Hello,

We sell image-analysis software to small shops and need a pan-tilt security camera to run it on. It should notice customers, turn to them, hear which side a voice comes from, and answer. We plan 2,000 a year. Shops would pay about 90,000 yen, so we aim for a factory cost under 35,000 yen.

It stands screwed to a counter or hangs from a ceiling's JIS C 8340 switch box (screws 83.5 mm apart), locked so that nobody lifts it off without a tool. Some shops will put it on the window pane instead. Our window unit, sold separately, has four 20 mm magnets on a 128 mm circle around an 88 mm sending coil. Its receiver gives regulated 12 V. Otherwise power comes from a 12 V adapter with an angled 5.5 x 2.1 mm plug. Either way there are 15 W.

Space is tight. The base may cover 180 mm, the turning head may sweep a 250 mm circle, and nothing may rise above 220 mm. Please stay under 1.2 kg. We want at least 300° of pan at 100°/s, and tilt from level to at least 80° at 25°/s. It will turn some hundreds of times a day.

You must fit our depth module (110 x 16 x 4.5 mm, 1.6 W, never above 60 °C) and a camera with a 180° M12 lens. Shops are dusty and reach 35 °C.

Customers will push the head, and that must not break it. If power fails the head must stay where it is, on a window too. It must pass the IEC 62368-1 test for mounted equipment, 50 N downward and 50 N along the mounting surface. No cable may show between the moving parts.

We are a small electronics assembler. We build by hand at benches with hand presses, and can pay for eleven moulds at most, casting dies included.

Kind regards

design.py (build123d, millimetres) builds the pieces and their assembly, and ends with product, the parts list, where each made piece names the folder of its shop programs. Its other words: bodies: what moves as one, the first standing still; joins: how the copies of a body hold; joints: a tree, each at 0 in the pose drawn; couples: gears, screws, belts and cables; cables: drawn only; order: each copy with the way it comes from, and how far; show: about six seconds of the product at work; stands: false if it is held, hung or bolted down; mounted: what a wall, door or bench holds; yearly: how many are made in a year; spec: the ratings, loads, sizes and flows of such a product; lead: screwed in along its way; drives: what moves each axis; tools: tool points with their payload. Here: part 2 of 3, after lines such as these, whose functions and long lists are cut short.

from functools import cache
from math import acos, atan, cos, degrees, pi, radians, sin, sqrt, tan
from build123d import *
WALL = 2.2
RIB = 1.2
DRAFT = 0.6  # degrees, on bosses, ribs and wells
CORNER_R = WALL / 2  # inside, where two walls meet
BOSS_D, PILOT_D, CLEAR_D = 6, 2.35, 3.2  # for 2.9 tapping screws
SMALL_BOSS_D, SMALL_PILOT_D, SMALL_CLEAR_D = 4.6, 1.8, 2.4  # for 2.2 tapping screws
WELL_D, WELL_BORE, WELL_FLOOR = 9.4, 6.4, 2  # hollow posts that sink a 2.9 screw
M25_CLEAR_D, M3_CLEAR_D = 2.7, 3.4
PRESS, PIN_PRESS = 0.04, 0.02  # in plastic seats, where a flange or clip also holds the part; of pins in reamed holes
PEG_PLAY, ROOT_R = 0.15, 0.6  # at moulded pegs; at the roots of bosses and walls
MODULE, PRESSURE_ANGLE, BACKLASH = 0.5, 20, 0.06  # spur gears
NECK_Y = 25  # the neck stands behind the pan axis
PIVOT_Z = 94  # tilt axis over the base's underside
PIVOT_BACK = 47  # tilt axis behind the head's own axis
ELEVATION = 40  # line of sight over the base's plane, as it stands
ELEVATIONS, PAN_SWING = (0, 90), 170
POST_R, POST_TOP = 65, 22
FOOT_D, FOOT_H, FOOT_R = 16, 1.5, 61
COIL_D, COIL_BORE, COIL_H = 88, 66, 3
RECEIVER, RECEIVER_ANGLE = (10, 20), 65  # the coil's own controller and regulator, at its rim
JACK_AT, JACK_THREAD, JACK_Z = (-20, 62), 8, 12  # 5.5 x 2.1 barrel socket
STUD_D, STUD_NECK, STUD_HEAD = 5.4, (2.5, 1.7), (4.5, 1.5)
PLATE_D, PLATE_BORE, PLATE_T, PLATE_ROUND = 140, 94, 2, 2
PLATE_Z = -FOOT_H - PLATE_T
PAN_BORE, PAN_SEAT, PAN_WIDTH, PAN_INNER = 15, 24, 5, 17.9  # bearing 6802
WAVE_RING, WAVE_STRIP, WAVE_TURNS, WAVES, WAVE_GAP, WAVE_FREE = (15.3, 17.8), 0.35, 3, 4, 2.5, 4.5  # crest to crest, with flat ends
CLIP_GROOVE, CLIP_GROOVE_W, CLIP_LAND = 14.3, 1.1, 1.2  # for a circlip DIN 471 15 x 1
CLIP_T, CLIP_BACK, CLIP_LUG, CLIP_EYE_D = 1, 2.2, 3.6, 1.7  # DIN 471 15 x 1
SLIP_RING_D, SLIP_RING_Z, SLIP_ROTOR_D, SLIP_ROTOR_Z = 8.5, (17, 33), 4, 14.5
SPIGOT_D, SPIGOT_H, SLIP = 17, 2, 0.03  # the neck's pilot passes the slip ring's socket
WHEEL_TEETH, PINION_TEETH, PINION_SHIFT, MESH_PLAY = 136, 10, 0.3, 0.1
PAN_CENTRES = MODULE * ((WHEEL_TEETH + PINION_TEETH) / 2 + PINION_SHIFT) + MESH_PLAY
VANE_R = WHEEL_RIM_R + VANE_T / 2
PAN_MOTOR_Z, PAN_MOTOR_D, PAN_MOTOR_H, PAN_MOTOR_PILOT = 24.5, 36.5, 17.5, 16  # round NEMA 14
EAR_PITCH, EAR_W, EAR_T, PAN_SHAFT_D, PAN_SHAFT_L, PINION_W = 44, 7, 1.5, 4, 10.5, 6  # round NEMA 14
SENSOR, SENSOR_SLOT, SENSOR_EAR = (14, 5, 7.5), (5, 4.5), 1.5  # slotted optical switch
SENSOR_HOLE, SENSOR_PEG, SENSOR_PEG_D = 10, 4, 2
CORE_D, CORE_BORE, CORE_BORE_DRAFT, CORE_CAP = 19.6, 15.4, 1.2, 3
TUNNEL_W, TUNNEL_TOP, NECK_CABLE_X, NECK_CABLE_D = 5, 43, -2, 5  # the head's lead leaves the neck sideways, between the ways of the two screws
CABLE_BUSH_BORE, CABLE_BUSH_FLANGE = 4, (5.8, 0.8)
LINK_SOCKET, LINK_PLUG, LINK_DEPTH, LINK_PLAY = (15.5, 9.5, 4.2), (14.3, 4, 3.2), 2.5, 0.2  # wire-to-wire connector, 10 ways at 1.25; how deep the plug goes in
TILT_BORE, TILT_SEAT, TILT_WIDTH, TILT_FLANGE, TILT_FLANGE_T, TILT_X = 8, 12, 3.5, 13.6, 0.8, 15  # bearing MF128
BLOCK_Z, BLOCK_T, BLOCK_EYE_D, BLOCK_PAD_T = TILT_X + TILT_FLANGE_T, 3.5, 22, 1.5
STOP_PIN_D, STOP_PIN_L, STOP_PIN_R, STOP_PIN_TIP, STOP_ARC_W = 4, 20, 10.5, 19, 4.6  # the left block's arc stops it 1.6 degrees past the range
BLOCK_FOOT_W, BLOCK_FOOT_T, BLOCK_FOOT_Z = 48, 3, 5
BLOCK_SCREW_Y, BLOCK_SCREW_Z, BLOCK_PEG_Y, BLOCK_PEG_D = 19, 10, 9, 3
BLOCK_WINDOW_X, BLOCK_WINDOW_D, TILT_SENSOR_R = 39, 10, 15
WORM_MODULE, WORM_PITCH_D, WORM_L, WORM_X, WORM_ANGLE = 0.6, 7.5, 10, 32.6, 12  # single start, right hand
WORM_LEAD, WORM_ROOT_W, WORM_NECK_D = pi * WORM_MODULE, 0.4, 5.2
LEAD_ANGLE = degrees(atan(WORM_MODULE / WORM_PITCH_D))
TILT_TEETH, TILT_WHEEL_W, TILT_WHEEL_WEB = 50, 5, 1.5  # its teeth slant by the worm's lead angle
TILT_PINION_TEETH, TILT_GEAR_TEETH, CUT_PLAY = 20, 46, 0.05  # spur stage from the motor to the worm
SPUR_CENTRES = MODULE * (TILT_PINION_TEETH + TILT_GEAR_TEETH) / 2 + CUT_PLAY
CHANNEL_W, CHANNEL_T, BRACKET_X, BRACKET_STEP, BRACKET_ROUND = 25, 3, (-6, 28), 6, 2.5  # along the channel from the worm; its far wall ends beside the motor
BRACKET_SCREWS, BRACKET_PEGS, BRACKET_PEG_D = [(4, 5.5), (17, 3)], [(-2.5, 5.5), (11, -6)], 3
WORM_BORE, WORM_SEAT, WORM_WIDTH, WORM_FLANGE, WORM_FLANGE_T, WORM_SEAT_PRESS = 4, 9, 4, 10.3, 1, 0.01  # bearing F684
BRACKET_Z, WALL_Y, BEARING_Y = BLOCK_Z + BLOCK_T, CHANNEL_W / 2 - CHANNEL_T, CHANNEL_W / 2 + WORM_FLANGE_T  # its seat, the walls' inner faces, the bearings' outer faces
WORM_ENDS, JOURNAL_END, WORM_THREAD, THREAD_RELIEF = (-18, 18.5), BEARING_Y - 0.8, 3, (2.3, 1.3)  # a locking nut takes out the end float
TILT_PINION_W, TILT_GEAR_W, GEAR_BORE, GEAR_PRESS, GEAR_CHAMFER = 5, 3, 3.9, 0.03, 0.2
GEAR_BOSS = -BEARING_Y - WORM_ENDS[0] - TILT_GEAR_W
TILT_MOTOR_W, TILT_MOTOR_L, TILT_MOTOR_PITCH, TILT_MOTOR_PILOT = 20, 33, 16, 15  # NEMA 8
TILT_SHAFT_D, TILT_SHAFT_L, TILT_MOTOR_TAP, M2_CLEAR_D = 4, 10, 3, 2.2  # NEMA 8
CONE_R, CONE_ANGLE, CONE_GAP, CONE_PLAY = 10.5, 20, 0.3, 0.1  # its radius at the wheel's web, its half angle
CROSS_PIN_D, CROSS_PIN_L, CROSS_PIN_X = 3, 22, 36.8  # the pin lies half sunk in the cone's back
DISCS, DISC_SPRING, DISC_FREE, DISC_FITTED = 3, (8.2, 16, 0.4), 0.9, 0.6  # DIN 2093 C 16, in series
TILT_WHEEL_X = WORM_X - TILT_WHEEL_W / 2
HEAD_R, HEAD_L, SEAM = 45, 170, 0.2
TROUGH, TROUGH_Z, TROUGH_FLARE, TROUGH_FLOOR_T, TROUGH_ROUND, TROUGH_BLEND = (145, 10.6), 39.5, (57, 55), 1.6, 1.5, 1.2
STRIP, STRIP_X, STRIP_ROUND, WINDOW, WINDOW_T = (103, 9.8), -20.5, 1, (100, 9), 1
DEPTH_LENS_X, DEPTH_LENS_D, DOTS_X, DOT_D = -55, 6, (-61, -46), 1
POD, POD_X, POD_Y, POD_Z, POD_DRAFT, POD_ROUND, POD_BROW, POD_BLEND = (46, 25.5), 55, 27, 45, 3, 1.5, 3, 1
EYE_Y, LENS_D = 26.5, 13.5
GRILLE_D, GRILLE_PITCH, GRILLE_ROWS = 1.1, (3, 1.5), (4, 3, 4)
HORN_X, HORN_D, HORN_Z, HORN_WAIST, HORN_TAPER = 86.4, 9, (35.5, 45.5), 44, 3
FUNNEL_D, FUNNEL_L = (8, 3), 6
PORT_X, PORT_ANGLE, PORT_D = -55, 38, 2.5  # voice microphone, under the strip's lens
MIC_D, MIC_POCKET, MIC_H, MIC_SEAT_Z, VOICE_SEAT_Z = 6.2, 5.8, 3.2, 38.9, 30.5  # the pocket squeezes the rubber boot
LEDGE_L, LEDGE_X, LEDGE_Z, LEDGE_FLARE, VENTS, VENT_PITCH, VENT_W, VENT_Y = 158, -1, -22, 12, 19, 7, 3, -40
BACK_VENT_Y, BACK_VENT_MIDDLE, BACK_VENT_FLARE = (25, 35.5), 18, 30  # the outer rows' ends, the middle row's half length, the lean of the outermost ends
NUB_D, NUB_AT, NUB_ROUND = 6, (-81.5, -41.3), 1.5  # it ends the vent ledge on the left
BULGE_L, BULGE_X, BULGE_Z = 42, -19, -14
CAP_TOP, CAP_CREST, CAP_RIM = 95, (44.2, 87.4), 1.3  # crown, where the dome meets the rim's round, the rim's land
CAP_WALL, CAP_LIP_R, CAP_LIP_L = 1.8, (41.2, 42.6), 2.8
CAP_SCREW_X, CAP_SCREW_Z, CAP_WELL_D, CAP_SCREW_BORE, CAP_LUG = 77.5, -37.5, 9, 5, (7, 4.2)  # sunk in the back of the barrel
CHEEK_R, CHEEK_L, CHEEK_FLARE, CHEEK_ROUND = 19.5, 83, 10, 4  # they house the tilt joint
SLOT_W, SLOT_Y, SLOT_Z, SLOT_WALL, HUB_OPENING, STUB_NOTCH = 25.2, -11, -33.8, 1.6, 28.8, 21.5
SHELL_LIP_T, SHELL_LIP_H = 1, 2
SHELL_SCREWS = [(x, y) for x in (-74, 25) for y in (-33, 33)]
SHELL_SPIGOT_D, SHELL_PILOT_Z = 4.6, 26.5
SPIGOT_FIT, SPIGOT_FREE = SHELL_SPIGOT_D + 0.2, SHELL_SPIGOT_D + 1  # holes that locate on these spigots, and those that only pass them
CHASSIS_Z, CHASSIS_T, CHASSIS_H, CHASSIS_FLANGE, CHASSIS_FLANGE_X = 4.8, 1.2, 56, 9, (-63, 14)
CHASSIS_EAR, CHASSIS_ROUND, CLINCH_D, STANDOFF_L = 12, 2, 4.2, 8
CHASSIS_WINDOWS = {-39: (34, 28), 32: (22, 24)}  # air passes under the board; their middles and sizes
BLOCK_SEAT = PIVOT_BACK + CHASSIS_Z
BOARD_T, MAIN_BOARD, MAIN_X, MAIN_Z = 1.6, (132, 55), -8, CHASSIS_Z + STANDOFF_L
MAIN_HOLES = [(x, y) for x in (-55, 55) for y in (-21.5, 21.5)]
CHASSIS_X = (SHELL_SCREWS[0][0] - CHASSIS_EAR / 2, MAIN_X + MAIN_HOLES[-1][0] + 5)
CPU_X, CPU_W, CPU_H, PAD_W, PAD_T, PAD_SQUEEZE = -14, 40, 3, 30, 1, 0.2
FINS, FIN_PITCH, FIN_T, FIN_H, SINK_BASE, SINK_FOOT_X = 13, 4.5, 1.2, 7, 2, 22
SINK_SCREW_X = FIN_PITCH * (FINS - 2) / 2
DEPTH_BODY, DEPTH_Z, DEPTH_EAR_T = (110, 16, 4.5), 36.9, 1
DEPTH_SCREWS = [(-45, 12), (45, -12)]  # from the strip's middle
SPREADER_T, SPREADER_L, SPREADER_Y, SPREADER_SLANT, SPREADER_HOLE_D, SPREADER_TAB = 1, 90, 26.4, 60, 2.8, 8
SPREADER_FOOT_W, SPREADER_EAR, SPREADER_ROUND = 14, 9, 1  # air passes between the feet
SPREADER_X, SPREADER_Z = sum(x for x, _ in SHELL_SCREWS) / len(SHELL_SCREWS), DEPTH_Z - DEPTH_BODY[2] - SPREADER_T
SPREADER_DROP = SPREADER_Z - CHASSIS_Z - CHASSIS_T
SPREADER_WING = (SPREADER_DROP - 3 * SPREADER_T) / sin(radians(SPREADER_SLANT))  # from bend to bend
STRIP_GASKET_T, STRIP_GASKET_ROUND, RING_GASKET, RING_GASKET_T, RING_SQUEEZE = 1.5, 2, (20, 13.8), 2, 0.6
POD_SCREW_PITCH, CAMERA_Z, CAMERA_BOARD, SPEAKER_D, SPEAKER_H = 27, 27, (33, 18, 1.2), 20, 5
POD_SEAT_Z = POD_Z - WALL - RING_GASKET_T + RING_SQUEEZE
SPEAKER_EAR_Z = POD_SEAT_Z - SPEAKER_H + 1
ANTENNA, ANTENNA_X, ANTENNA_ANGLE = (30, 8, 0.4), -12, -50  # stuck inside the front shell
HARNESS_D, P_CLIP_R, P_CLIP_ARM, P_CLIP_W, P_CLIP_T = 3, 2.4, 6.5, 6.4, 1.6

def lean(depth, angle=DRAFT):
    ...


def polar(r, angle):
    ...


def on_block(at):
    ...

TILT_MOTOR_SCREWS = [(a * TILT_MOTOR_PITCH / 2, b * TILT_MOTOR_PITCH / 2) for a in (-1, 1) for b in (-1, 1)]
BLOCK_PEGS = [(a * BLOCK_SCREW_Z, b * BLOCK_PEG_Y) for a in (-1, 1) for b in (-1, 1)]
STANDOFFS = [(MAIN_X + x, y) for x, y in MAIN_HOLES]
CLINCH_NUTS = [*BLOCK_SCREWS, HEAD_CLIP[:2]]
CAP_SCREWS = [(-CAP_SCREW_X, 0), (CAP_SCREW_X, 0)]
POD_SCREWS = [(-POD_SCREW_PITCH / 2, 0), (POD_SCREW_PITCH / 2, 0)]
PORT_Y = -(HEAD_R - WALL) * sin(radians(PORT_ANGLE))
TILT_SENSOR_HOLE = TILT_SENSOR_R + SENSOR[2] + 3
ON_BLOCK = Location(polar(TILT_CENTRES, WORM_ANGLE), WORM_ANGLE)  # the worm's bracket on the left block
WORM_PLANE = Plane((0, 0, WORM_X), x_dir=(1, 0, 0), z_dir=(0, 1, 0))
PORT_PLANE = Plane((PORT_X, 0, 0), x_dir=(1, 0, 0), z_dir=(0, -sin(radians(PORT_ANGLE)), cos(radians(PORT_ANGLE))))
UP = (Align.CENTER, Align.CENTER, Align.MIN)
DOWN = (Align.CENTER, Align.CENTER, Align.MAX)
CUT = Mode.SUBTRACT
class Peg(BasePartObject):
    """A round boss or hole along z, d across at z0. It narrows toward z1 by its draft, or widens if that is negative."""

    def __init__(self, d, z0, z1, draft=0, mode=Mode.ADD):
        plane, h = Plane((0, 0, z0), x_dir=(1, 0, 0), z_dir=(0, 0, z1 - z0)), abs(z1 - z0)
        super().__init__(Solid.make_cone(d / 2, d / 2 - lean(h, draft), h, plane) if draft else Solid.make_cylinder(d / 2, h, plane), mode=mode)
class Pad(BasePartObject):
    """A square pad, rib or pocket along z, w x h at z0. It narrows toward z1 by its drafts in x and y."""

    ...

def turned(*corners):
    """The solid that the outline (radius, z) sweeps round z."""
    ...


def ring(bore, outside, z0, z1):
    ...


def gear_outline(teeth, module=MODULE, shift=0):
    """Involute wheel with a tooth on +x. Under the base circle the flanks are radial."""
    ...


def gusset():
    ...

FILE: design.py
def make_tilt_block():
    """Carries one tilt bearing. The left one also takes the worm's bracket and the stop pin, the right one the home sensor."""
    top, pad, side, nose = BLOCK_Z + BLOCK_T, BLOCK_Z - BLOCK_PAD_T, BLOCK_FOOT_W / 2, polar(BLOCK_EYE_D / 2, 106)
    swing = (ELEVATIONS[1] - ELEVATIONS[0]) / 2
    with BuildPart() as block:
        with BuildSketch(Plane.XY.offset(BLOCK_Z)):
            Circle(BLOCK_EYE_D / 2)
            Polygon(nose, (nose[0], -nose[1]), (BLOCK_SEAT - 6, -side), (BLOCK_SEAT, -side), (BLOCK_SEAT, side), (BLOCK_SEAT - 6, side), align=None)
        extrude(amount=BLOCK_T)
        # foot
        with Locations((BLOCK_SEAT, 0)):
            Pad(2 * BLOCK_FOOT_T, BLOCK_FOOT_W - 1, BLOCK_Z, BLOCK_FOOT_Z, (DRAFT, DRAFT))
        fillet(block.edges().sort_by_distance((BLOCK_SEAT - BLOCK_FOOT_T, 0, BLOCK_Z))[0], 2 * ROOT_R)
        with GridLocations(0, BLOCK_PEG_Y + BLOCK_SCREW_Y, 1, 2):
            add(gusset())
        split(bisect_by=Plane.YZ.offset(BLOCK_SEAT), keep=Keep.BOTTOM)
        with Locations(Plane.YZ):
            with Locations((-BLOCK_PEG_Y, BLOCK_SCREW_Z), (BLOCK_PEG_Y, BLOCK_SCREW_Z)):
                Peg(BLOCK_PEG_D, BLOCK_SEAT, BLOCK_SEAT + CHASSIS_T + 0.5, 3)
            with Locations((-BLOCK_SCREW_Y, BLOCK_SCREW_Z), (BLOCK_SCREW_Y, BLOCK_SCREW_Z)):
                Peg(M3_CLEAR_D, BLOCK_SEAT, BLOCK_SEAT - BLOCK_FOOT_T - 0.1, mode=CUT)
        # bearing seat
        Peg(TILT_SEAT - PRESS, BLOCK_Z, top, mode=CUT)
        chamfer(block.edges(Select.LAST).filter_by(GeomType.CIRCLE).sort_by(Axis.Z)[0], 0.3)
        # arc for the stop pin
        with BuildSketch(Plane.XY.offset(BLOCK_Z)):
            SlotArc(Edge.make_three_point_arc(*(polar(STOP_PIN_R, a) for a in (-swing, 0, swing))), STOP_ARC_W)
        extrude(amount=BLOCK_T, mode=CUT)
        # pad for the sensor; pegs and screw holes for the bracket
        with Locations((TILT_SENSOR_HOLE - SENSOR_PEG, 0)):
            Pad(SENSOR[0], SENSOR[1] + 1, BLOCK_Z, pad, (3, 3))
        for x, d in ((TILT_SENSOR_HOLE, SMALL_PILOT_D), (TILT_SENSOR_HOLE - 2 * SENSOR_PEG, SENSOR_PEG_D + PEG_PLAY)):
            with Locations((x, 0)):
                Peg(d, pad, top, mode=CUT)
        with Locations(*(on_block(at) for at in BRACKET_PEGS)):
            Peg(BRACKET_PEG_D, top, top + CHANNEL_T - 0.5, 2)
        with Locations(*(on_block(at) for at in BRACKET_SCREWS)):
            Peg(M25_CLEAR_D, BLOCK_Z, top, mode=CUT)
        with Locations((BLOCK_WINDOW_X, 0)):
            Peg(BLOCK_WINDOW_D, BLOCK_Z, top, mode=CUT)
    return block.part


def make_worm_bracket():
    """A length of channel; the worm lies along y through both walls, and the motor beside it on the near wall, which draws off its heat."""
    length, middle, seat = BRACKET_X[1] - BRACKET_X[0], sum(BRACKET_X) / 2, WORM_SEAT - WORM_SEAT_PRESS
    floor, top = BRACKET_Z + CHANNEL_T, BRACKET_Z + CHANNEL_W
    with BuildPart() as bracket:
        with Locations((middle, 0)):
            Pad(length, CHANNEL_W, BRACKET_Z, top)
            Pad(length, 2 * WALL_Y, floor, top, mode=CUT)
        with Locations((BRACKET_STEP + length / 2, CHANNEL_W / 2)):
            Pad(length, 2 * CHANNEL_T, floor, top, mode=CUT)
        fillet(bracket.edges().sort_by_distance((BRACKET_STEP, WALL_Y + CHANNEL_T / 2, floor))[0], BRACKET_ROUND)
        for d, places in ((BRACKET_PEG_D + 0.1, BRACKET_PEGS), (2.5, BRACKET_SCREWS)):
            with Locations(*places):
                Peg(d, BRACKET_Z, floor, mode=CUT)
        with Locations(WORM_PLANE):
            Peg(seat, -CHANNEL_W / 2, CHANNEL_W / 2, mode=CUT)
            for side in (-1, 1):
                Peg(seat + 0.4, side * CHANNEL_W / 2, side * (CHANNEL_W / 2 - 0.3), 45, mode=CUT)
            with Locations((SPUR_CENTRES, 0)):
                Peg(TILT_MOTOR_PILOT + SLIP, -CHANNEL_W / 2, -WALL_Y, mode=CUT)
                with Locations(*TILT_MOTOR_SCREWS):
                    Peg(M2_CLEAR_D, -CHANNEL_W / 2, -WALL_Y, mode=CUT)
    return bracket.part


def cone_r(z):
    return CONE_R + lean(z - TILT_WHEEL_X - TILT_WHEEL_WEB, CONE_ANGLE)


def make_tilt_wheel():
    """Toothed all round, so it meshes wherever the clutch has slipped to."""
    web, face = TILT_WHEEL_X + TILT_WHEEL_WEB, TILT_WHEEL_X + TILT_WHEEL_W
    twist = degrees(lean(TILT_WHEEL_W / 2, LEAD_ANGLE) / (WORM_MODULE * TILT_TEETH / 2))
    with BuildPart() as wheel:
        for z, turn in ((TILT_WHEEL_X, -twist), (face, twist)):
            with BuildSketch(Plane.XY.offset(z)):
                add(gear_outline(TILT_TEETH, WORM_MODULE), rotation=turn)
        loft(ruled=True)
        add(turned((0, web), (cone_r(web), web), (cone_r(face), face), (0, face)), mode=CUT)
        Peg(TILT_BORE + CONE_PLAY, TILT_WHEEL_X, web, mode=CUT)
        Peg(TILT_BORE + CONE_PLAY + 0.6, web, web - 0.4, 45, mode=CUT)
    return wheel.part


def cone_outline():
    """(radius, z) from the small end."""
    small, large = TILT_WHEEL_X + TILT_WHEEL_WEB + CONE_GAP, TILT_WHEEL_X + TILT_WHEEL_W + CONE_GAP
    return [(cone_r(small) - 0.3, small), (cone_r(small + 0.3), small + 0.3), (cone_r(large), large), (cone_r(large), CROSS_PIN_X)]


def make_clutch_cone():
    outline, bore = cone_outline(), (TILT_BORE + CONE_PLAY) / 2
    with BuildPart() as cone:
        add(turned(*outline, (bore, CROSS_PIN_X), (bore, outline[0][1] + 0.3), (bore + 0.3, outline[0][1])))
        Pad(3 * CONE_R, CROSS_PIN_D + SLIP, CROSS_PIN_X, CROSS_PIN_X - CROSS_PIN_D / 2, mode=CUT)
    return cone.part


def worm_outline():
    """(radius, z) from the gear's seat over journal, thread and journal to the nut's thread. The far inner ring is free to slide."""
    seat, journal, neck, tip, thread = (GEAR_BORE + GEAR_PRESS) / 2, (WORM_BORE - 0.01) / 2, WORM_NECK_D / 2, WORM_PITCH_D / 2 + WORM_MODULE, WORM_THREAD / 2
    near, far, shoulder, step = *WORM_ENDS, WALL_Y - 0.5, JOURNAL_END
    return [(seat - 0.3, near), (seat, near + 0.3), (seat, -BEARING_Y), (journal, -BEARING_Y + 0.3), (journal, -WALL_Y), (neck, -WALL_Y), (neck, -WORM_L / 2), (tip, -WORM_L / 2),
            (tip, WORM_L / 2), (neck, WORM_L / 2), (neck, shoulder), (journal, shoulder), (journal, step - 0.3), (journal - 0.3, step), (thread, step), (thread, far - 0.4), (thread - 0.4, far)]


def make_worm():
    root, out = WORM_PITCH_D / 2 - 1.25 * WORM_MODULE, WORM_PITCH_D / 2 + 1.2 * WORM_MODULE
    wide = WORM_ROOT_W / 2 + lean(out - root, PRESSURE_ANGLE)
    with BuildPart() as groove:
        with BuildLine():
            path = Helix(WORM_LEAD, WORM_LEAD, WORM_PITCH_D / 2)
        with BuildSketch(Plane.XZ):
            Polygon((root, -WORM_ROOT_W / 2), (out, -wide), (out, wide), (root, WORM_ROOT_W / 2), align=None)
        sweep(path=path, is_frenet=True)
    with BuildPart() as worm:
        add(turned((0, WORM_ENDS[0]), *worm_outline(), (0, WORM_ENDS[1])))
        add(ring(THREAD_RELIEF[0], WORM_THREAD + 0.1, JOURNAL_END, JOURNAL_END + THREAD_RELIEF[1]), mode=CUT)
        for turn in range(-4, 4):
            with Locations((0, 0, turn * WORM_LEAD)):
                add(groove.part, mode=CUT)
    return worm.part


def spur_gear(teeth, width, bore, boss=0):
    """It stands on z = 0, with its boss and the bore's lead-in upward."""
    with BuildPart() as gear:
        with BuildSketch():
            add(gear_outline(teeth))
        extrude(amount=width)
        if boss:
            Peg(WORM_NECK_D, width, width + boss)
        Peg(bore, 0, width + boss, mode=CUT)
        chamfer(gear.edges(Select.LAST).filter_by(GeomType.CIRCLE).sort_by(Axis.Z)[-1], GEAR_CHAMFER)
    return gear.part


def make_tilt_pinion():
    return spur_gear(TILT_PINION_TEETH, TILT_PINION_W, TILT_SHAFT_D - GEAR_PRESS)


def make_tilt_gear():
    """Its boss clamps the near bearing's inner ring against the worm's shoulder."""
    return spur_gear(TILT_GEAR_TEETH, TILT_GEAR_W, GEAR_BORE, GEAR_BOSS)


# ---------------------------------------------------------------- head
@cache
def barrel(inset, side):
    """Half of the head's cylinder, in front (1) or behind (-1). With an inset it runs out past the ends and the seam."""
    over = 10 * bool(inset)
    with BuildPart() as half:
        Cylinder(HEAD_R - inset, HEAD_L + 2 * over, rotation=(0, 90, 0))
        split(bisect_by=Plane.XY.offset(-side * over), keep=Keep.TOP if side > 0 else Keep.BOTTOM)
    return half.part


@cache
def pod(depth):
    """The upper pod. Outside, the long edge away from the trough has a wider round."""
    inset = WALL * depth
    with BuildPart() as block:
        with Locations((POD_X, POD_Y)):
            Pad(POD[0] - 2 * inset, POD[1] - 2 * inset, POD_Z - inset, 8, (-POD_DRAFT, -POD_DRAFT))
        if not depth:
            fillet(block.edges().group_by(Axis.Z)[-1].sort_by(Axis.Y)[-1], POD_BROW)
        ends = block.faces().sort_by(Axis.X)
        long_edges = block.edges().group_by(Axis.Z)[-1].filter_by(Axis.X).sort_by(Axis.Y)[:2 if depth else 1]
        fillet([e for e in (*ends[0].edges(), *ends[-1].edges(), *long_edges) if e.center().Z > 9], POD_ROUND - depth)
    return block.part


@cache
def trough(depth):
    with BuildPart() as room:
        Pad(TROUGH[0] + 3 * depth, TROUGH[1] + 3 * depth, TROUGH_Z - TROUGH_FLOOR_T * depth, HEAD_R + 0.3 - WALL * depth, [-a for a in TROUGH_FLARE])
        if not depth:
            fillet([e for e in room.edges() if e.center().Z < HEAD_R], TROUGH_BLEND)
    return room.part


@cache
def front_skin(depth=0):
    """Barrel, pods and trough as one solid; depth runs from 0 at the outside to 1 at the inside of the wall."""
    with BuildPart() as skin:
        add(barrel(WALL * depth, 1))
        add([pod(depth), mirror(pod(depth), Plane.XZ, mode=Mode.PRIVATE)])
        if not depth:
            fillet(skin.edges(Select.NEW), POD_BLEND)
        add(trough(depth), mode=CUT)
        if not depth:
            fillet([e for e in skin.edges(Select.NEW) if e.center().Z > TROUGH_Z + 1], TROUGH_ROUND)
        elif depth == 1:
            fillet(skin.edges(Select.NEW), CORNER_R)
    return skin.part


@cache
def front_openings():
    """Strip, lens, grille and the funnels of both horns."""
    with BuildPart() as tools:
        with BuildSketch(Plane.XY.offset(TROUGH_Z - TROUGH_FLOOR_T)):
            with Locations((STRIP_X, 0)):
                RectangleRounded(*STRIP, STRIP_ROUND)
        extrude(amount=TROUGH_FLOOR_T + 0.01)
        with BuildSketch(Plane.XY.offset(POD_Z - WALL)):
            with Locations((POD_X, EYE_Y)):
                Circle(LENS_D / 2)
            for row, count in enumerate(GRILLE_ROWS, -1):
                with Locations((POD_X, -EYE_Y + row * GRILLE_PITCH[1])):
                    with GridLocations(GRILLE_PITCH[0], 0, count, 1):
                        Circle(GRILLE_D / 2)
        extrude(amount=WALL)
        with GridLocations(2 * HORN_X, 0, 2, 1):
            add(turned((0, MIC_SEAT_Z), (FUNNEL_D[1] / 2, MIC_SEAT_Z), (FUNNEL_D[1] / 2, HORN_Z[1] - FUNNEL_L), (FUNNEL_D[0] / 2, HORN_Z[1]), (0, HORN_Z[1])))
    return tools.part

def make_front_shell(drilled=True):
    seat, inner = CHASSIS_Z + CHASSIS_T, HEAD_R - WALL
    with BuildPart() as inside:
        # land for the strip's gasket, and the depth module's bosses
        with Locations((STRIP_X, 0)):
            Pad(*DEPTH_BODY[:2], TROUGH_Z - TROUGH_FLOOR_T, inner, (-3, -3))
            with Locations(*DEPTH_SCREWS):
                Peg(SMALL_BOSS_D, DEPTH_Z - DEPTH_BODY[2] + DEPTH_EAR_T, HEAD_R, -DRAFT)
        for y, z in ((EYE_Y, CAMERA_Z), (-EYE_Y, SPEAKER_EAR_Z)):
            with Locations((POD_X, y)):
                with Locations(*POD_SCREWS):
                    Peg(SMALL_BOSS_D, z, POD_Z, -DRAFT)
        with Locations((PORT_X, PORT_Y)):
            Peg(MIC_D + 2 * RIB, VOICE_SEAT_Z - MIC_H, HEAD_R, -DRAFT)
        for x, y in SHELL_SCREWS:
            end = seat + SPREADER_T * (y > 0)  # the upper two bear on the heat spreader's feet
            with Locations((x, y)):
                Peg(BOSS_D, end, HEAD_R, -DRAFT)
                Peg(SHELL_SPIGOT_D, end, CHASSIS_Z + 0.2)
        with Locations(*((x, y * 1.2) for x, y in SHELL_SCREWS)):
            Pad(RIB, 10, seat + 2, HEAD_R, (-DRAFT, 0))
        add(front_skin(0.5), mode=Mode.INTERSECT)
    with BuildPart() as shell:
        add(front_skin())
        add(front_skin(1), mode=CUT)
        add(inside.part)
        with GridLocations(0, 2 * inner + SHELL_LIP_T - 0.1, 1, 2):
            Pad(HEAD_L - 8, SHELL_LIP_T, 2, -SHELL_LIP_H, (1, 1))
        with GridLocations(2 * HORN_X, 0, 2, 1):
            Peg(HORN_D, HORN_WAIST, HORN_Z[1], 1)
            Peg(HORN_D, HORN_WAIST, HORN_Z[0], HORN_TAPER)
            Peg(MIC_POCKET, HORN_Z[0], MIC_SEAT_Z, mode=CUT)
        add(front_openings(), mode=CUT)
        # pilots, and the voice microphone's pocket
        with Locations(*SHELL_SCREWS):
            Peg(PILOT_D, CHASSIS_Z, SHELL_PILOT_Z, DRAFT, mode=CUT)
        with Locations(*((STRIP_X + x, y) for x, y in DEPTH_SCREWS)):
            Peg(SMALL_PILOT_D, DEPTH_Z - DEPTH_BODY[2], inner - 1.3, DRAFT, mode=CUT)
        for y, z in ((EYE_Y, CAMERA_Z), (-EYE_Y, SPEAKER_EAR_Z)):
            with Locations(*((POD_X + x, y) for x, _ in POD_SCREWS)):
                Peg(SMALL_PILOT_D, z, POD_Z - WALL + 0.6, DRAFT, mode=CUT)
        with Locations((PORT_X, PORT_Y)):
            Peg(MIC_POCKET, VOICE_SEAT_Z - MIC_H, VOICE_SEAT_Z, mode=CUT)
            Peg(MIC_D - 2.4, VOICE_SEAT_Z, VOICE_SEAT_Z + 3, 3, mode=CUT)
        if drilled:
            with Locations(PORT_PLANE):
                Peg(PORT_D, inner - 1, HEAD_R + 1, mode=CUT)
    return shell.part


@cache
def neck_slot(wider, y0, y1, floor):
    """The room between the cheeks, from y0 to y1, behind floor."""
    with BuildPart() as slot:
        with Locations((0, (y0 + y1) / 2)):
            Pad(SLOT_W + 2 * wider + 2 * lean(SLOT_Z - floor, 1), y1 - y0, floor, -2 * PIVOT_BACK, (-1, 0))
    return slot.part


@cache
def cheeks(depth):
    """Both cheeks as one solid, before the slot parts them."""
    r, root = CHEEK_R - WALL * depth, -25
    y, z = polar(r, -CHEEK_FLARE)
    with BuildPart() as hump:
        with BuildSketch(Plane.YZ):
            with BuildLine():
                crown = ThreePointArc((y, z - PIVOT_BACK), (0, -r - PIVOT_BACK), (-y, z - PIVOT_BACK))
                foot = y + lean(root + PIVOT_BACK - z, CHEEK_FLARE)
                Polyline(crown @ 1, (-foot, root), (foot, root), crown @ 0)
            make_face()
        extrude(amount=HEAD_L / 2, both=True)
        Pad(CHEEK_L - 2 * WALL * depth, HEAD_L, -PIVOT_BACK - CHEEK_R - 1, 0, (-POD_DRAFT, 0), mode=Mode.INTERSECT)
        fillet([e for e in hump.edges() if abs(e.center().X) > SLOT_W and e.center().Z < root - 1], CHEEK_ROUND - WALL * depth)
    return hump.part


@cache
def rear_skin(depth=0):
    """Barrel, vent ledge, nub, bulge and cheeks as one solid; depth runs from 0 at the outside to 1 at the inside of the wall."""
    inset, side = WALL * depth, SLOT_WALL * depth
    with BuildPart() as skin:
        add(cheeks(depth))
        add(neck_slot(side, -HEAD_R, HEAD_R, -20), mode=CUT)
        add(barrel(inset, -1))
        for x, length, z, y in ((LEDGE_X, LEDGE_L, LEDGE_Z, -1), (BULGE_X, BULGE_L, BULGE_Z, 1)):
            with Locations((x, y * (HEAD_R - 10 - lean(-z, 1) - inset - 0.05))):
                Pad(length - 2 * inset, 20, z + inset, -1, (-LEDGE_FLARE, -1), radius=0 if depth else 0.8)
        add(neck_slot(side, -HEAD_R, SLOT_Y if depth else 0, SLOT_Z + side), mode=CUT)
        if depth:
            with Locations((NUB_AT[0] + NUB_D / 2, NUB_AT[1])):
                Pad(2 * NUB_D - 4 * depth, NUB_D - 4 * depth, LEDGE_Z + inset, -1, (-1, -1))
        else:
            with BuildPart() as nub:
                with Locations(NUB_AT):
                    Peg(NUB_D, LEDGE_Z - 0.3, -3, -1)
                fillet(nub.edges().sort_by(Axis.Z)[0], NUB_ROUND)
    return skin.part


def back_vent(y0, y1):
    """One slot through the barrel's back. An end that lies far round the barrel leans outward, so that it leaves no feather edge."""
    ends, out = [(y, -sqrt((HEAD_R - WALL - 0.5) ** 2 - y**2)) for y in (y0, y1)], -HEAD_R - 1
    mouth = [(y + way * lean(z - out, BACK_VENT_FLARE if abs(y) == BACK_VENT_Y[1] else 3), out) for (y, z), way in zip(ends, (-1, 1))]
    with BuildPart() as slot:
        with BuildSketch(Plane.YZ):
            Polygon(*mouth, *ends[::-1], align=None)
        extrude(amount=VENT_W, both=True)
        Pad(VENT_W, 3 * HEAD_R, max(z for _, z in ends) + 1, out - 1, (-1, 0), mode=Mode.INTERSECT)
    return slot.part


@cache
def vents():
    """The rows of the back leave out the screw wells, the cheeks and the neck's slot."""
    near, far = BACK_VENT_Y
    places = [VENT_PITCH * (k - VENTS // 2) for k in range(VENTS)]
    clear = [x for x in places if all(abs(x - well) > WELL_D / 2 + VENT_W for well, _ in SHELL_SCREWS)]
    rows = ((near, far, 0), (-far, -near, SLOT_W / 2 + VENT_PITCH), (-BACK_VENT_MIDDLE, BACK_VENT_MIDDLE, CHEEK_L / 2 + VENT_PITCH))
    with BuildPart() as slots:
        with Locations(*((x, VENT_Y - 4) for x in places)):
            Pad(VENT_W, 8, LEDGE_Z + WALL + 0.3, LEDGE_Z - 1, (-2, -2))
        for y0, y1, first in rows:
            slot = back_vent(y0, y1)
            with Locations(*((x, 0) for x in clear if abs(x) >= first)):
                add(slot)
    return slots.part


@cache
def stub_notch():
    """Lets the cheeks' inner walls pass over the hub's stubs and its stop pin."""
    with BuildPart() as notch:
        with BuildSketch(Plane.YZ):
            with BuildLine():
                y, z = polar(STUB_NOTCH / 2, -3)
                arch = ThreePointArc((y, z - PIVOT_BACK), (0, -STUB_NOTCH / 2 - PIVOT_BACK), (-y, z - PIVOT_BACK))
                Polyline(arch @ 1, (-y - lean(20, 3), z - PIVOT_BACK + 20), (y + lean(20, 3), z - PIVOT_BACK + 20), arch @ 0)
            make_face()
        extrude(amount=BLOCK_Z, both=True)
    return notch.part


def make_rear_shell():
    with BuildPart() as wells:
        with Locations(*SHELL_SCREWS):
            Peg(WELL_D, CHASSIS_Z, -HEAD_R, -DRAFT)
        with Locations(*CAP_SCREWS):
            Peg(CAP_WELL_D, CAP_SCREW_Z, -HEAD_R, -DRAFT)
        Cylinder(HEAD_R - WALL / 2, HEAD_L, rotation=(0, 90, 0), mode=Mode.INTERSECT)
    with BuildPart() as shell:
        add(rear_skin())
        add(rear_skin(1), mode=CUT)
        add(neck_slot(0, -HUB_OPENING / 2, HUB_OPENING / 2, -20), mode=CUT)
        add(stub_notch(), mode=CUT)
        add(vents(), mode=CUT)
        Pad(HEAD_L - 7, 2 * (HEAD_R - WALL + SHELL_LIP_T), 0, -SHELL_LIP_H - SEAM, mode=CUT)
        add(wells.part)
        add(rear_screw_holes(), mode=CUT)
    return shell.part


@cache
def rear_screw_holes():
    with BuildPart() as holes:
        with Locations(*SHELL_SCREWS):
            Peg(WELL_BORE, CHASSIS_Z - WELL_FLOOR, -HEAD_R, -DRAFT)
            Peg(CLEAR_D, CHASSIS_Z - WELL_FLOOR, CHASSIS_Z)
        with Locations(*CAP_SCREWS):
            Peg(CAP_SCREW_BORE, CAP_SCREW_Z - WELL_FLOOR, -HEAD_R - 1, -DRAFT)
            Peg(SMALL_CLEAR_D, CAP_SCREW_Z - WELL_FLOOR, CAP_SCREW_Z)
    return holes.part


@cache
def cap_skin(inset=0):
    """The cap as one solid, z along the head's axis. With an inset it is the room inside, open toward the shells."""
    face, (crest_r, crest_z) = HEAD_L / 2 + SEAM, CAP_CREST
    dome = (crest_r**2 + (CAP_TOP - crest_z) ** 2) / (2 * (CAP_TOP - crest_z))
    with BuildPart() as skin:
        with BuildSketch(Plane.XZ):
            with BuildLine():
                if inset:
                    r = CAP_LIP_R[0] + (CAP_WALL - inset) / 2
                    crown = RadiusArc((0, CAP_TOP - inset), (r, CAP_TOP - dome + sqrt((dome - inset) ** 2 - r**2)), dome - inset)
                    Polyline(crown @ 1, (r + 0.25, face - 15), (0, face - 15), crown @ 0)
                else:
                    crown = RadiusArc((0, CAP_TOP), CAP_CREST, dome)
                    rim = TangentArc(CAP_CREST, (HEAD_R - 0.05, face + CAP_RIM), tangent=crown % 1)
                    Polyline(rim @ 1, (HEAD_R, face), (CAP_LIP_R[1], face), (CAP_LIP_R[1] - 0.2, face - CAP_LIP_L), (0, face - CAP_LIP_L), crown @ 0)
            make_face()
        revolve()
    return skin.part


@cache
def horn_notch():
    """Room in the cap for the horn, which lies along x."""
    r, low = HORN_D / 2 + SEAM, HEAD_L / 2 - CAP_LIP_L - 1
    with BuildPart() as notch:
        with BuildSketch(Plane.YZ.offset(HORN_Z[0] - SEAM)):
            with BuildLine():
                arch = ThreePointArc((r, HORN_X), (0, HORN_X + r), (-r, HORN_X))
                Polyline(arch @ 1, (-r - 0.2, low), (r + 0.2, low), arch @ 0)
            make_face()
        extrude(amount=HEAD_R + 1 - HORN_Z[0] + SEAM)
    return notch.part


def make_end_cap():
    """Its x points to the front; the lug for its screw is at the back."""
    face = HEAD_L / 2 + SEAM
    with BuildPart() as lug:
        with Locations((CAP_SCREW_Z + CAP_LUG[0] / 2, 0)):
            Pad(*CAP_LUG, CAP_SCREW_X - CAP_LUG[1] / 2, CAP_TOP, (-DRAFT, -DRAFT))
        add(cap_skin(CAP_WALL / 2), mode=Mode.INTERSECT)
    with BuildPart() as cap:
        add(cap_skin())
        add(cap_skin(CAP_WALL), mode=CUT)
        # the lip leaves out the end of the trough
        with Locations((HEAD_R, 0)):
            Pad(20, 28, face, face - CAP_LIP_L - 1, (-3, -3), mode=CUT)
        add(lug.part)
        add(horn_notch(), mode=CUT)
        with Locations(Location((0, 0, CAP_SCREW_X), (0, 90, 0))):
            Peg(SMALL_PILOT_D, CAP_SCREW_Z - 1, CAP_SCREW_Z + CAP_LUG[0] - 1.2, mode=CUT)
    return cap.part


def chassis_flat(flange=0, clinch_d=CLINCH_D):
    """The web with its four ears; flange is how far the two flanges reach beyond its edge."""
    edge, ear, relief = CHASSIS_H / 2, SHELL_SCREWS[1][1] + CHASSIS_EAR / 2 - 1, 1.5 * CHASSIS_T
    (x0, x1), (f0, f1), right = CHASSIS_X, CHASSIS_FLANGE_X, SHELL_SCREWS[2][0]
    half = [(x1, edge), (right + CHASSIS_EAR / 2, edge), (right + CHASSIS_EAR / 2, ear), (right - CHASSIS_EAR / 2, ear), (right - CHASSIS_EAR / 2, edge - relief),
            (f1, edge - relief), (f1, edge + flange), (f0, edge + flange), (f0, edge - relief), (x0 + CHASSIS_EAR, edge - relief), (x0 + CHASSIS_EAR, ear), (x0, ear),
            (x0, edge - 4), (x0 + CHASSIS_EAR, edge - 10)]
    with BuildSketch() as flat:
        Polygon(*half, *((x, -y) for x, y in half[::-1]), align=None)
        fillet([v for v in flat.vertices() if not f0 - 0.1 < v.X < f1 + 0.1], CHASSIS_ROUND)
        for x, size in CHASSIS_WINDOWS.items():
            with Locations((x, 0)):
                RectangleRounded(*size, 3 * CHASSIS_ROUND, mode=CUT)
        # a hole and a slot locate it on the front shell's lower spigots; the upper two have room all round
        with Locations(SHELL_SCREWS[0]):
            SlotOverall(SPIGOT_FREE, SPIGOT_FIT, mode=CUT)
        for d, places in ((SPIGOT_FIT, [SHELL_SCREWS[2]]), (SPIGOT_FREE, SHELL_SCREWS[1::2]), (clinch_d, CLINCH_NUTS + STANDOFFS), (BLOCK_PEG_D + PEG_PLAY, BLOCK_PEGS)):
            with Locations(*places):
                Circle(d / 2, mode=CUT)
    return flat.sketch


def make_chassis():
    edge, t = CHASSIS_H / 2, CHASSIS_T
    with BuildPart() as chassis:
        extrude(chassis_flat(), amount=t)
        with BuildSketch(Plane.YZ.offset(CHASSIS_FLANGE_X[0])):
            with BuildLine():
                outer = RadiusArc((edge, 0), (edge + 2 * t, 2 * t), -2 * t)
                inner = RadiusArc((edge, t), (edge + t, 2 * t), -t)
                Polyline(outer @ 1, (edge + 2 * t, CHASSIS_FLANGE), (edge + t, CHASSIS_FLANGE), inner @ 1)
                Line(outer @ 0, inner @ 0)
            make_face()
            mirror(about=Plane.YZ)
        extrude(amount=CHASSIS_FLANGE_X[1] - CHASSIS_FLANGE_X[0])
    return chassis.part


def make_main_board():
    with BuildPart() as board:
        with BuildSketch():
            Rectangle(*MAIN_BOARD)
            with Locations(*MAIN_HOLES):
                Circle(CLEAR_D / 2, mode=CUT)
            with Locations((CPU_X - SINK_SCREW_X, 0), (CPU_X + SINK_SCREW_X, 0)):
                Circle(M25_CLEAR_D / 2, mode=CUT)
        extrude(amount=BOARD_T)
    return board.part


def sink_outline():
    """Section of the heat sink: a finned bridge over the processor, on two feet."""
    under, side = CPU_H + PAD_T - PAD_SQUEEZE, (FIN_PITCH * (FINS - 1) + FIN_T) / 2
    root, fins = under + SINK_BASE, []
    for k in range(FINS):
        x = side - k * FIN_PITCH
        fins += [(x, root), (x, root + FIN_H), (x - FIN_T, root + FIN_H), (x - FIN_T, root)]
    return [(-side, 0), (-SINK_FOOT_X, 0), (-SINK_FOOT_X, under), (SINK_FOOT_X, under), (SINK_FOOT_X, 0), (side, 0), *fins[1:-1]]


def make_heat_sink():
    with BuildPart() as sink:
        with BuildSketch():
            Polygon(*sink_outline(), align=None)
        extrude(amount=CPU_W / 2, both=True)
        with Locations(Plane.XZ):
            with GridLocations(2 * SINK_SCREW_X, 0, 2, 1):
                Peg(2.5, 0, -CPU_W, mode=CUT)
    return sink.part


def spreader_plate():
    """The part that lies on the depth module, up to the first bend."""
    holes = [(STRIP_X - SPREADER_X + x, y) for x, y in DEPTH_SCREWS]
    with BuildSketch() as plate:
        with Locations((STRIP_X - SPREADER_X, 0)):
            Rectangle(*DEPTH_BODY[:2])
        Rectangle(SPREADER_L, SPREADER_Y, align=(Align.CENTER, Align.MIN))
        with Locations(holes[1]):
            Rectangle(SPREADER_TAB, SPREADER_TAB)
        fillet([v for v in plate.vertices() if v.Y < SPREADER_Y - 1], SPREADER_ROUND)
        with Locations(*holes):
            Circle(SPREADER_HOLE_D / 2, mode=CUT)
    return plate.sketch


def spreader_feet():
    """Both feet, from the second bend inward; their ears pass the ends of the chassis's flange."""
    bend, clear, (x, y) = SPREADER_Y + SPREADER_WING * cos(radians(SPREADER_SLANT)), CHASSIS_H / 2 + 3 * CHASSIS_T, SHELL_SCREWS[-1]
    end, x, ear = SPREADER_L / 2, x - SPREADER_X, SPREADER_EAR / 2
    with BuildSketch() as feet:
        Polygon((end, bend), (end - SPREADER_FOOT_W, bend), (end - SPREADER_FOOT_W, clear), (end - ear, clear), (end - ear, y - ear), (x + ear, y - ear), (x + ear, y + ear), (end, y + ear), align=None)
        fillet([v for v in feet.vertices() if v.Y < bend - 1], SPREADER_ROUND)
        with Locations((x, y)):
            Circle(SPIGOT_FIT / 2, mode=CUT)
        mirror(about=Plane.YZ)
    return feet.sketch


def make_heat_spreader():
    """Its plate stands on z = 0. Both bends have an inside radius of one thickness."""
    t, upper, along = SPREADER_T, Vector(SPREADER_Y, -SPREADER_T), Vector(polar(1, -SPREADER_SLANT))
    lower, across = upper + along * SPREADER_WING, 90 - SPREADER_SLANT
    # the wing ends short of the second bend, which only the feet have
    spans = ((upper, 90, lower - along * t, [0], SPREADER_L), (lower, -90, lower - along * t, [side * (SPREADER_L - SPREADER_FOOT_W) / 2 for side in (-1, 1)], SPREADER_FOOT_W))
    with BuildPart() as spreader:
        extrude(spreader_plate(), amount=t)
        for centre, start, end, places, width in spans:
            with BuildSketch(*(Plane.YZ.offset(x) for x in places)):
                with BuildLine():
                    inner, outer = (ThreePointArc(*(centre + polar(r, a) for a in (start, (start + across) / 2, across))) for r in (t, 2 * t))
                    Polyline(inner @ 1, end + polar(t, across), end + polar(2 * t, across), outer @ 1)
                    Line(inner @ 0, outer @ 0)
                make_face()
            extrude(amount=width / 2, both=True)
        extrude(Pos(0, 0, -SPREADER_DROP) * spreader_feet(), amount=t, dir=(0, 0, 1))
    return spreader.part


def window_flat():
    with BuildSketch() as flat:
        RectangleRounded(*WINDOW, STRIP_ROUND - 0.2)
        with Locations((DEPTH_LENS_X - STRIP_X, 0)):
            Circle(DEPTH_LENS_D / 2, mode=CUT)
        with Locations(*((x - STRIP_X, 0) for x in DOTS_X)):
            Circle(DOT_D / 2, mode=CUT)
    return flat.sketch


def make_window():
    with BuildPart() as window:
        extrude(window_flat(), amount=WINDOW_T)
    return window.part


def make_strip_gasket():
    with BuildPart() as gasket:
        with BuildSketch():
            RectangleRounded(*DEPTH_BODY[:2], STRIP_GASKET_ROUND)
            RectangleRounded(*STRIP, STRIP_ROUND, mode=CUT)
        extrude(amount=STRIP_GASKET_T)
    return gasket.part


def make_ring_gasket():
    return ring(RING_GASKET[1], RING_GASKET[0], 0, RING_GASKET_T)


# ---------------------------------------------------------------- bought parts
def make_pan_head_screw(d, length, head_d, head_h, point):
    with BuildPart() as screw:
        add(turned((0, -length), (d / 2 - min(point, 0.4 * d), -length), (d / 2, point - length), (d / 2, 0), (head_d / 2, 0), (head_d / 2, 0.5 * head_h), (0.3 * head_d, head_h), (0, head_h)))
        with Locations(Rot(0, 0, 0), Rot(0, 0, 90)):
            Pad(0.5 * head_d, 0.12 * head_d, head_h, 0.4 * head_h, (30, 0), mode=CUT)
    return screw.part


def make_tapping_screw(d, length):
    return make_pan_head_screw(d, length, *{2.2: (4.2, 1.83), 2.9: (5.5, 2.41)}[d], 0.8 * d)


def make_machine_screw(d, length):
    return make_pan_head_screw(d, length, *{2: (4, 1.6), 2.5: (5, 2.1), 3: (5.6, 2.4)}[d], 0.12 * d)


def make_socket_screw(d, length, head_d, head_h, key):
    with BuildPart() as screw:
        Peg(d, 0, -length)
        Peg(head_d, 0, head_h)
        with BuildSketch(Plane.XY.offset(head_h)):
            RegularPolygon(key / 2, 6, major_radius=False)
        extrude(amount=-0.5 * d, mode=CUT)
    return screw.part


def make_bearing_ring(bore, outside, width, edge, broken):
    """broken is the diameter whose two edges are chamfered."""
    with BuildPart() as race:
        add(ring(bore, outside, 0, width))
        chamfer([e for e in race.edges().filter_by(GeomType.CIRCLE) if abs(2 * e.radius - broken) < 0.01], edge)
    return race.part


def make_pan_bearing():
    """Inner and outer ring. The row of balls, which holds them together along the axis, is a ridge of the outer one in the inner one's track"""
    track = lambda play: ring(PAN_INNER - 0.8 - 2 * play, PAN_INNER + 1, PAN_WIDTH / 2 - 1 - play, PAN_WIDTH / 2 + 1 + play)
    return (make_bearing_ring(PAN_BORE, PAN_INNER, PAN_WIDTH, 0.3, PAN_BORE) - track(0.02),
            make_bearing_ring(PAN_INNER + 0.1, PAN_SEAT, PAN_WIDTH, 0.3, PAN_SEAT) + track(0))


def make_flanged_ring(bore, seat, width, flange, flange_t):
    """The outer ring of a flanged bearing, with its two sunk shields."""
    inner, shield, sunk = bore / 2 + 0.9, seat / 2 - 0.7, 0.2
    return turned((inner, sunk), (shield, sunk), (shield, 0), (flange / 2, 0), (flange / 2, flange_t), (seat / 2, flange_t), (seat / 2, width),
                  (shield, width), (shield, width - sunk), (inner, width - sunk))


def make_disc_spring():
    """At its free height, so it reaches into what it presses on either side; the inner edge is the lower."""
    (bore, outside, t), sunk = DISC_SPRING, (DISC_FREE - DISC_FITTED) / 2
    return turned((bore / 2, -sunk), (outside / 2, DISC_FITTED + sunk - t), (outside / 2, DISC_FITTED + sunk), (bore / 2, t - sunk))


def make_lock_nut():
    with BuildPart() as nut:
        with BuildSketch():
            RegularPolygon(2.75, 6, major_radius=False)
        extrude(amount=2.4)
        Peg(5.4, 2.4, 4)
        Peg(WORM_THREAD, 0, 4, mode=CUT)
    return nut.part


def make_e_clip(groove, outside, t, mouth):
    with BuildPart() as clip:
        add(ring(groove, outside, 0, t))
        with Locations((groove, 0)):
            Pad(2 * groove, mouth, 0, t, mode=CUT)
    return clip.part


def make_circlip():
    """As it sits in its groove, the gap toward +x."""
    r, offset = CLIP_GROOVE / 2, 0.2 * CLIP_BACK
    with BuildPart() as clip:
        with BuildSketch():
            with Locations((-offset, 0)):
                Circle(r + CLIP_BACK - offset)
            with Locations((r + CLIP_LUG / 2 - 1, 0)):
                RectangleRounded(CLIP_LUG + 2, 2.6 * CLIP_LUG, CLIP_EYE_D)
            Circle(r, mode=CUT)
            with Locations((r + CLIP_LUG / 2, 0)):
                Rectangle(2 * CLIP_LUG, 2, mode=CUT)
                with GridLocations(0, 1.5 * CLIP_LUG, 1, 2):
                    Circle(CLIP_EYE_D / 2, mode=CUT)
        extrude(amount=CLIP_T)
    return clip.part


def make_wave_spring():
    """It reaches 0.1 into what it presses on either side. Its turns are closed rings, and their waves straight from crest to crest"""
    sunk, t, (bore, outside) = 0.1, WAVE_STRIP, WAVE_RING
    rise = (WAVE_GAP + 2 * sunk - 2 * t) / WAVE_TURNS
    with BuildPart() as spring:
        add(ring(bore, outside, -sunk, WAVE_GAP + sunk))
        for row in range(WAVE_TURNS + 1):
            z, half = t - sunk + row * rise, rise - t
            with BuildPart(mode=Mode.PRIVATE) as gap:
                with BuildSketch(Plane.YZ):
                    reach = 0.9 * bore / 2 * sin(pi / WAVES)
                    low, high = -half * (row > 0), half * (row < WAVE_TURNS)
                    Polygon((-reach, z), (0, z + low), (reach, z), (0, z + high), align=None)
                extrude(amount=outside)
            with PolarLocations(0, WAVES, row * 180 / WAVES):
                add(gap.part, mode=CUT)
    return spring.part


def make_cable_clip():
    """Its tab lies on z = 0 round the screw, and the cable runs along x."""
    with BuildPart() as clip:
        with BuildSketch(Plane.YZ):
            Polygon((-P_CLIP_W / 2, 0), (P_CLIP_ARM, 0), (P_CLIP_ARM, P_CLIP_T), (-P_CLIP_W / 2, P_CLIP_T), align=None)
            with Locations((P_CLIP_ARM, P_CLIP_R)):
                Circle(P_CLIP_R)
                Circle(HARNESS_D / 2, mode=CUT)
        extrude(amount=P_CLIP_W / 2, both=True)
        Peg(CLEAR_D, 0, P_CLIP_T, mode=CUT)
    return clip.part


def make_jack():
    return turned((0, -13), (3.25, -13), (3.25, -8), (JACK_THREAD / 2, -8), (JACK_THREAD / 2, 0), (5, 0), (5, 2), (2.85, 2), (2.85, -7), (1.05, -7), (1.05, 1), (0, 1))


def make_jack_nut():
    with BuildPart() as nut:
        with BuildSketch():
            RegularPolygon(6.5, 6, major_radius=False)
            Circle(JACK_THREAD / 2, mode=CUT)
        extrude(amount=4)
    return nut.part


def make_keyhole_stud():
    body, knurl = PLATE_T + FOOT_H, STUD_D / 2 + PRESS
    neck, head, under, top = STUD_NECK[0] / 2, STUD_HEAD[0] / 2, body + STUD_NECK[1], body + STUD_NECK[1] + STUD_HEAD[1]
    return turned((0, 0), (knurl, 0), (knurl, PLATE_T), (STUD_D / 2 - 0.01, PLATE_T), (STUD_D / 2 - 0.01, body), (neck, body), (neck, under), (head, under),
                  (head, top - 0.5), (head - 0.5, top), (0, top))


def make_receiver():
    with BuildPart() as receiver:
        add(ring(COIL_BORE, COIL_D, 0, COIL_H))
        with PolarLocations(COIL_D / 2 - 1.5 + RECEIVER[0] / 2, 1, RECEIVER_ANGLE):
            Pad(*RECEIVER, 0, COIL_H)
    return receiver.part


def make_slip_ring():
    with BuildPart() as capsule:
        Peg(SLIP_RING_D, *SLIP_RING_Z)
        Peg(SLIP_ROTOR_D + 0.06, SLIP_RING_Z[0], SLIP_RING_Z[1] - 1, mode=CUT)
    return capsule.part


def make_slip_rotor():
    return turned((0, SLIP_ROTOR_Z), (SLIP_ROTOR_D / 2, SLIP_ROTOR_Z), (SLIP_ROTOR_D / 2, SLIP_RING_Z[1] - 1.1), (0, SLIP_RING_Z[1] - 1.1))


def make_link_socket():
    """Its back lies on y = 0. A keyway in its mouth lets the plug in one way only."""
    (w, length, h), (plug_w, _, plug_h) = LINK_SOCKET, LINK_PLUG
    with BuildPart() as socket:
        with Locations(Plane.ZX):
            Pad(h, w, 0, length)
            Pad(plug_h, plug_w, length, length - LINK_DEPTH, mode=CUT)
            with Locations((h / 2, 0)):
                Pad(h - plug_h, plug_w / 2, length, length - LINK_DEPTH, mode=CUT)
    return socket.part


def make_link_plug():
    """Its back lies on y = 0."""
    (w, length, h), key = LINK_PLUG, LINK_SOCKET[2] - LINK_PLUG[2]
    with BuildPart() as plug:
        with Locations(Plane.ZX):
            Pad(h, w, 0, -length)
            with Locations((h / 2, 0)):
                Pad(key, w / 2, 0, -length)
    return plug.part


def make_pan_motor():
    with BuildPart() as motor:
        Peg(PAN_MOTOR_D, 0, -PAN_MOTOR_H)
        with BuildSketch():
            SlotCenterToCenter(EAR_PITCH, EAR_W, rotation=90)
            with GridLocations(0, EAR_PITCH, 1, 2):
                Circle(CLEAR_D / 2, mode=CUT)
        extrude(amount=-EAR_T)
        Peg(PAN_MOTOR_PILOT, 0, 1.5)
        Peg(PAN_SHAFT_D + 0.06, 1.5, 1 - PAN_MOTOR_H, mode=CUT)
        Peg(19.2, -5, 5 - PAN_MOTOR_H, mode=CUT)
    return motor.part


def make_pan_motor_shaft():
    """Rotor and shaft, on which the pinion's teeth are cut."""
    with BuildPart() as shaft:
        Peg(PAN_SHAFT_D, 1.1 - PAN_MOTOR_H, PAN_SHAFT_L)
        Peg(19, -5.05, 5.05 - PAN_MOTOR_H)
        with BuildSketch(Plane.XY.offset(PAN_SHAFT_L - PINION_W)):
            add(gear_outline(PINION_TEETH, shift=PINION_SHIFT))
        extrude(amount=PINION_W)
    return shaft.part


def make_tilt_motor():
    with BuildPart() as motor:
        Box(TILT_MOTOR_W, TILT_MOTOR_W, TILT_MOTOR_L, align=DOWN)
        chamfer(motor.edges().filter_by(Axis.Z), 1)
        Peg(TILT_MOTOR_PILOT, 0, 1.5)
        Peg(TILT_SHAFT_D + 0.06, 1.5, -TILT_MOTOR_L, mode=CUT)
        Peg(11.2, -6, 6 - TILT_MOTOR_L, mode=CUT)
        with Locations(*TILT_MOTOR_SCREWS):
            Peg(2, 0, -TILT_MOTOR_TAP, mode=CUT)
    return motor.part


def make_tilt_rotor():
    with BuildPart() as rotor:
        Peg(TILT_SHAFT_D, TILT_SHAFT_L, 2 - TILT_MOTOR_L)
        Peg(11, -6.05, 6.05 - TILT_MOTOR_L)
    return rotor.part


def make_cable_bush():
    bore, shank, flange, top = CABLE_BUSH_BORE / 2, NECK_CABLE_D / 2 - 0.05, CABLE_BUSH_FLANGE[0] / 2, CABLE_BUSH_FLANGE[1]
    return turned((bore, top), (flange, top), (flange, 0), (shank, 0), (shank, 0.4 - CORE_CAP), (shank - 0.2, -CORE_CAP), (bore, -CORE_CAP))

def make_pan_sensor():
    """It stands on z = 0, the slot upward."""
    with BuildPart() as sensor:
        Box(*SENSOR, align=UP)
        Pad(SENSOR_SLOT[0], SENSOR[1], SENSOR[2], SENSOR[2] - SENSOR_SLOT[1], mode=CUT)
        with Locations((SENSOR_HOLE, 0)):
            Pad(2 * SENSOR_HOLE - SENSOR[0], SENSOR[1], 0, SENSOR_EAR)
            Peg(SMALL_CLEAR_D, 0, SENSOR_EAR, mode=CUT)
        with Locations((-SENSOR_PEG, 0)):
            Peg(SENSOR_PEG_D, 0, -1.5)
    return sensor.part


def make_tilt_sensor():
    """It lies on z = 0 with its side, the slot toward -x and its screw at the origin."""
    mouth = TILT_SENSOR_R - TILT_SENSOR_HOLE
    with BuildPart() as sensor:
        with Locations((mouth + SENSOR[2] / 2, 0)):
            Pad(SENSOR[2], SENSOR[1], 0, -SENSOR[0])
        with Locations((mouth, 0, -SENSOR[0] / 2)):
            Box(2 * SENSOR_SLOT[1], SENSOR[1], SENSOR_SLOT[0], mode=CUT)
        Pad(6, SENSOR[1], 0, -SENSOR_EAR)
        Peg(SMALL_CLEAR_D, 0, -SENSOR_EAR, mode=CUT)
        with Locations((-2 * SENSOR_PEG, 0)):
            Peg(SENSOR_PEG_D, 0, 1.5)
    return sensor.part


def make_depth_module():
    nose = TROUGH_Z - WINDOW_T - DEPTH_Z - 0.3
    with BuildPart() as module:
        Box(*DEPTH_BODY, align=DOWN)
        with BuildSketch():
            RectangleRounded(STRIP[0] - 0.4, STRIP[1] - 0.4, STRIP_ROUND)
        extrude(amount=nose)
        with Locations((DEPTH_LENS_X - STRIP_X, 0)):
            Peg(DEPTH_LENS_D - 0.3, nose, nose + WINDOW_T)
        with BuildSketch(Plane.XY.offset(-DEPTH_BODY[2])):
            for x, y in DEPTH_SCREWS:
                with Locations((x, y / 2)):
                    SlotCenterToCenter(abs(y), 6, rotation=90)
            with Locations(*DEPTH_SCREWS):
                Circle(SMALL_CLEAR_D / 2, mode=CUT)
        extrude(amount=DEPTH_EAR_T)
    return module.part


def make_pod_camera():
    barrel_r, front = LENS_D / 2 - 0.15, POD_Z - CAMERA_Z
    with BuildPart() as camera:
        Box(*CAMERA_BOARD, align=DOWN)
        with Locations(*POD_SCREWS):
            Peg(SMALL_CLEAR_D, 0, -CAMERA_BOARD[2], mode=CUT)
        Pad(15, 15, 0, 5)
        with BuildSketch(Plane.XZ):
            with BuildLine():
                glass = RadiusArc((0, front + 1), (barrel_r - 1.2, front - 0.3), 12)
                seat = POD_SEAT_Z - CAMERA_Z
                Polyline(glass @ 1, (barrel_r - 0.9, front), (barrel_r, front), (barrel_r, seat), (9.5, seat), (9.5, seat - 2), (6, seat - 4), (6, 5), (0, 5), glass @ 0)
            make_face()
        revolve()
    return camera.part


def make_speaker():
    with BuildPart() as speaker:
        r = SPEAKER_D / 2
        add(turned((0, -1), (r, -1), (r, SPEAKER_H - 1), (r - 3, SPEAKER_H - 1), (3, SPEAKER_H - 2.5), (0, SPEAKER_H - 2)))
        with BuildSketch():
            SlotCenterToCenter(POD_SCREW_PITCH, 6)
            with Locations(*POD_SCREWS):
                Circle(SMALL_CLEAR_D / 2, mode=CUT)
        extrude(amount=-1)
    return speaker.part


def make_antenna():
    """It lies along x against the barrel's wall, about +z."""
    length, width, t = ANTENNA
    with BuildPart() as antenna:
        with Locations(Plane.YZ):
            add(ring(2 * (HEAD_R - WALL - t), 2 * (HEAD_R - WALL), -length / 2, length / 2))
        Pad(length, width, 0, HEAD_R, mode=Mode.INTERSECT)
    return antenna.part


def make_slab(w, h, t):
    with BuildPart() as slab:
        Box(w, h, t, align=UP)
    return slab.part


def make_disc(d, h, chamfered=0.2):
    return turned((0, 0), (d / 2 - chamfered, 0), (d / 2, chamfered), (d / 2, h - chamfered), (d / 2 - chamfered, h), (0, h))


def make_foot():
    return turned((0, 0), (FOOT_D / 2, 0), (FOOT_D / 2 - 1.25, -FOOT_H), (0, -FOOT_H))


def make_clinch_nut():
    return turned((1.5, -0.9), (CLINCH_D / 2, -0.9), (CLINCH_D / 2, 0), (3.15, 0), (3.15, 1.5), (1.5, 1.5))


# ---------------------------------------------------------------- where things stand
FLIP = Rot(180, 0, 0)
BASE = Pos(0, 0, -PLATE_Z)  # the plate lies level, on a counter or under a ceiling, so the head stays level as it pans
HUB = BASE * Pos(0, NECK_Y, PIVOT_Z)
HEAD = HUB * Rot(90 - ELEVATION, 0, 0) * Pos(0, 0, PIVOT_BACK)
TO_LEFT, TO_RIGHT = (Plane((0, 0, 0), x_dir=(0, 0, 1), z_dir=(side, 0, 0)).location for side in (-1, 1))
LEFT, RIGHT = (HEAD * Pos(0, 0, -PIVOT_BACK) * side for side in (TO_LEFT, TO_RIGHT))
BRACKET = LEFT * ON_BLOCK
WORM = BRACKET * WORM_PLANE.location
TILT_MOTOR = WORM * Pos(SPUR_CENTRES, 0, -WALL_Y)
WORM_BEARINGS = WORM * Pos(0, 0, -BEARING_Y), WORM * FLIP * Pos(0, 0, -BEARING_Y)
PAN_MOTOR = BASE * Pos(PAN_CENTRES, 0, PAN_MOTOR_Z)
PAN_SENSOR = BASE * Pos(0, -VANE_R, POST_TOP) * Rot(0, 0, 90)
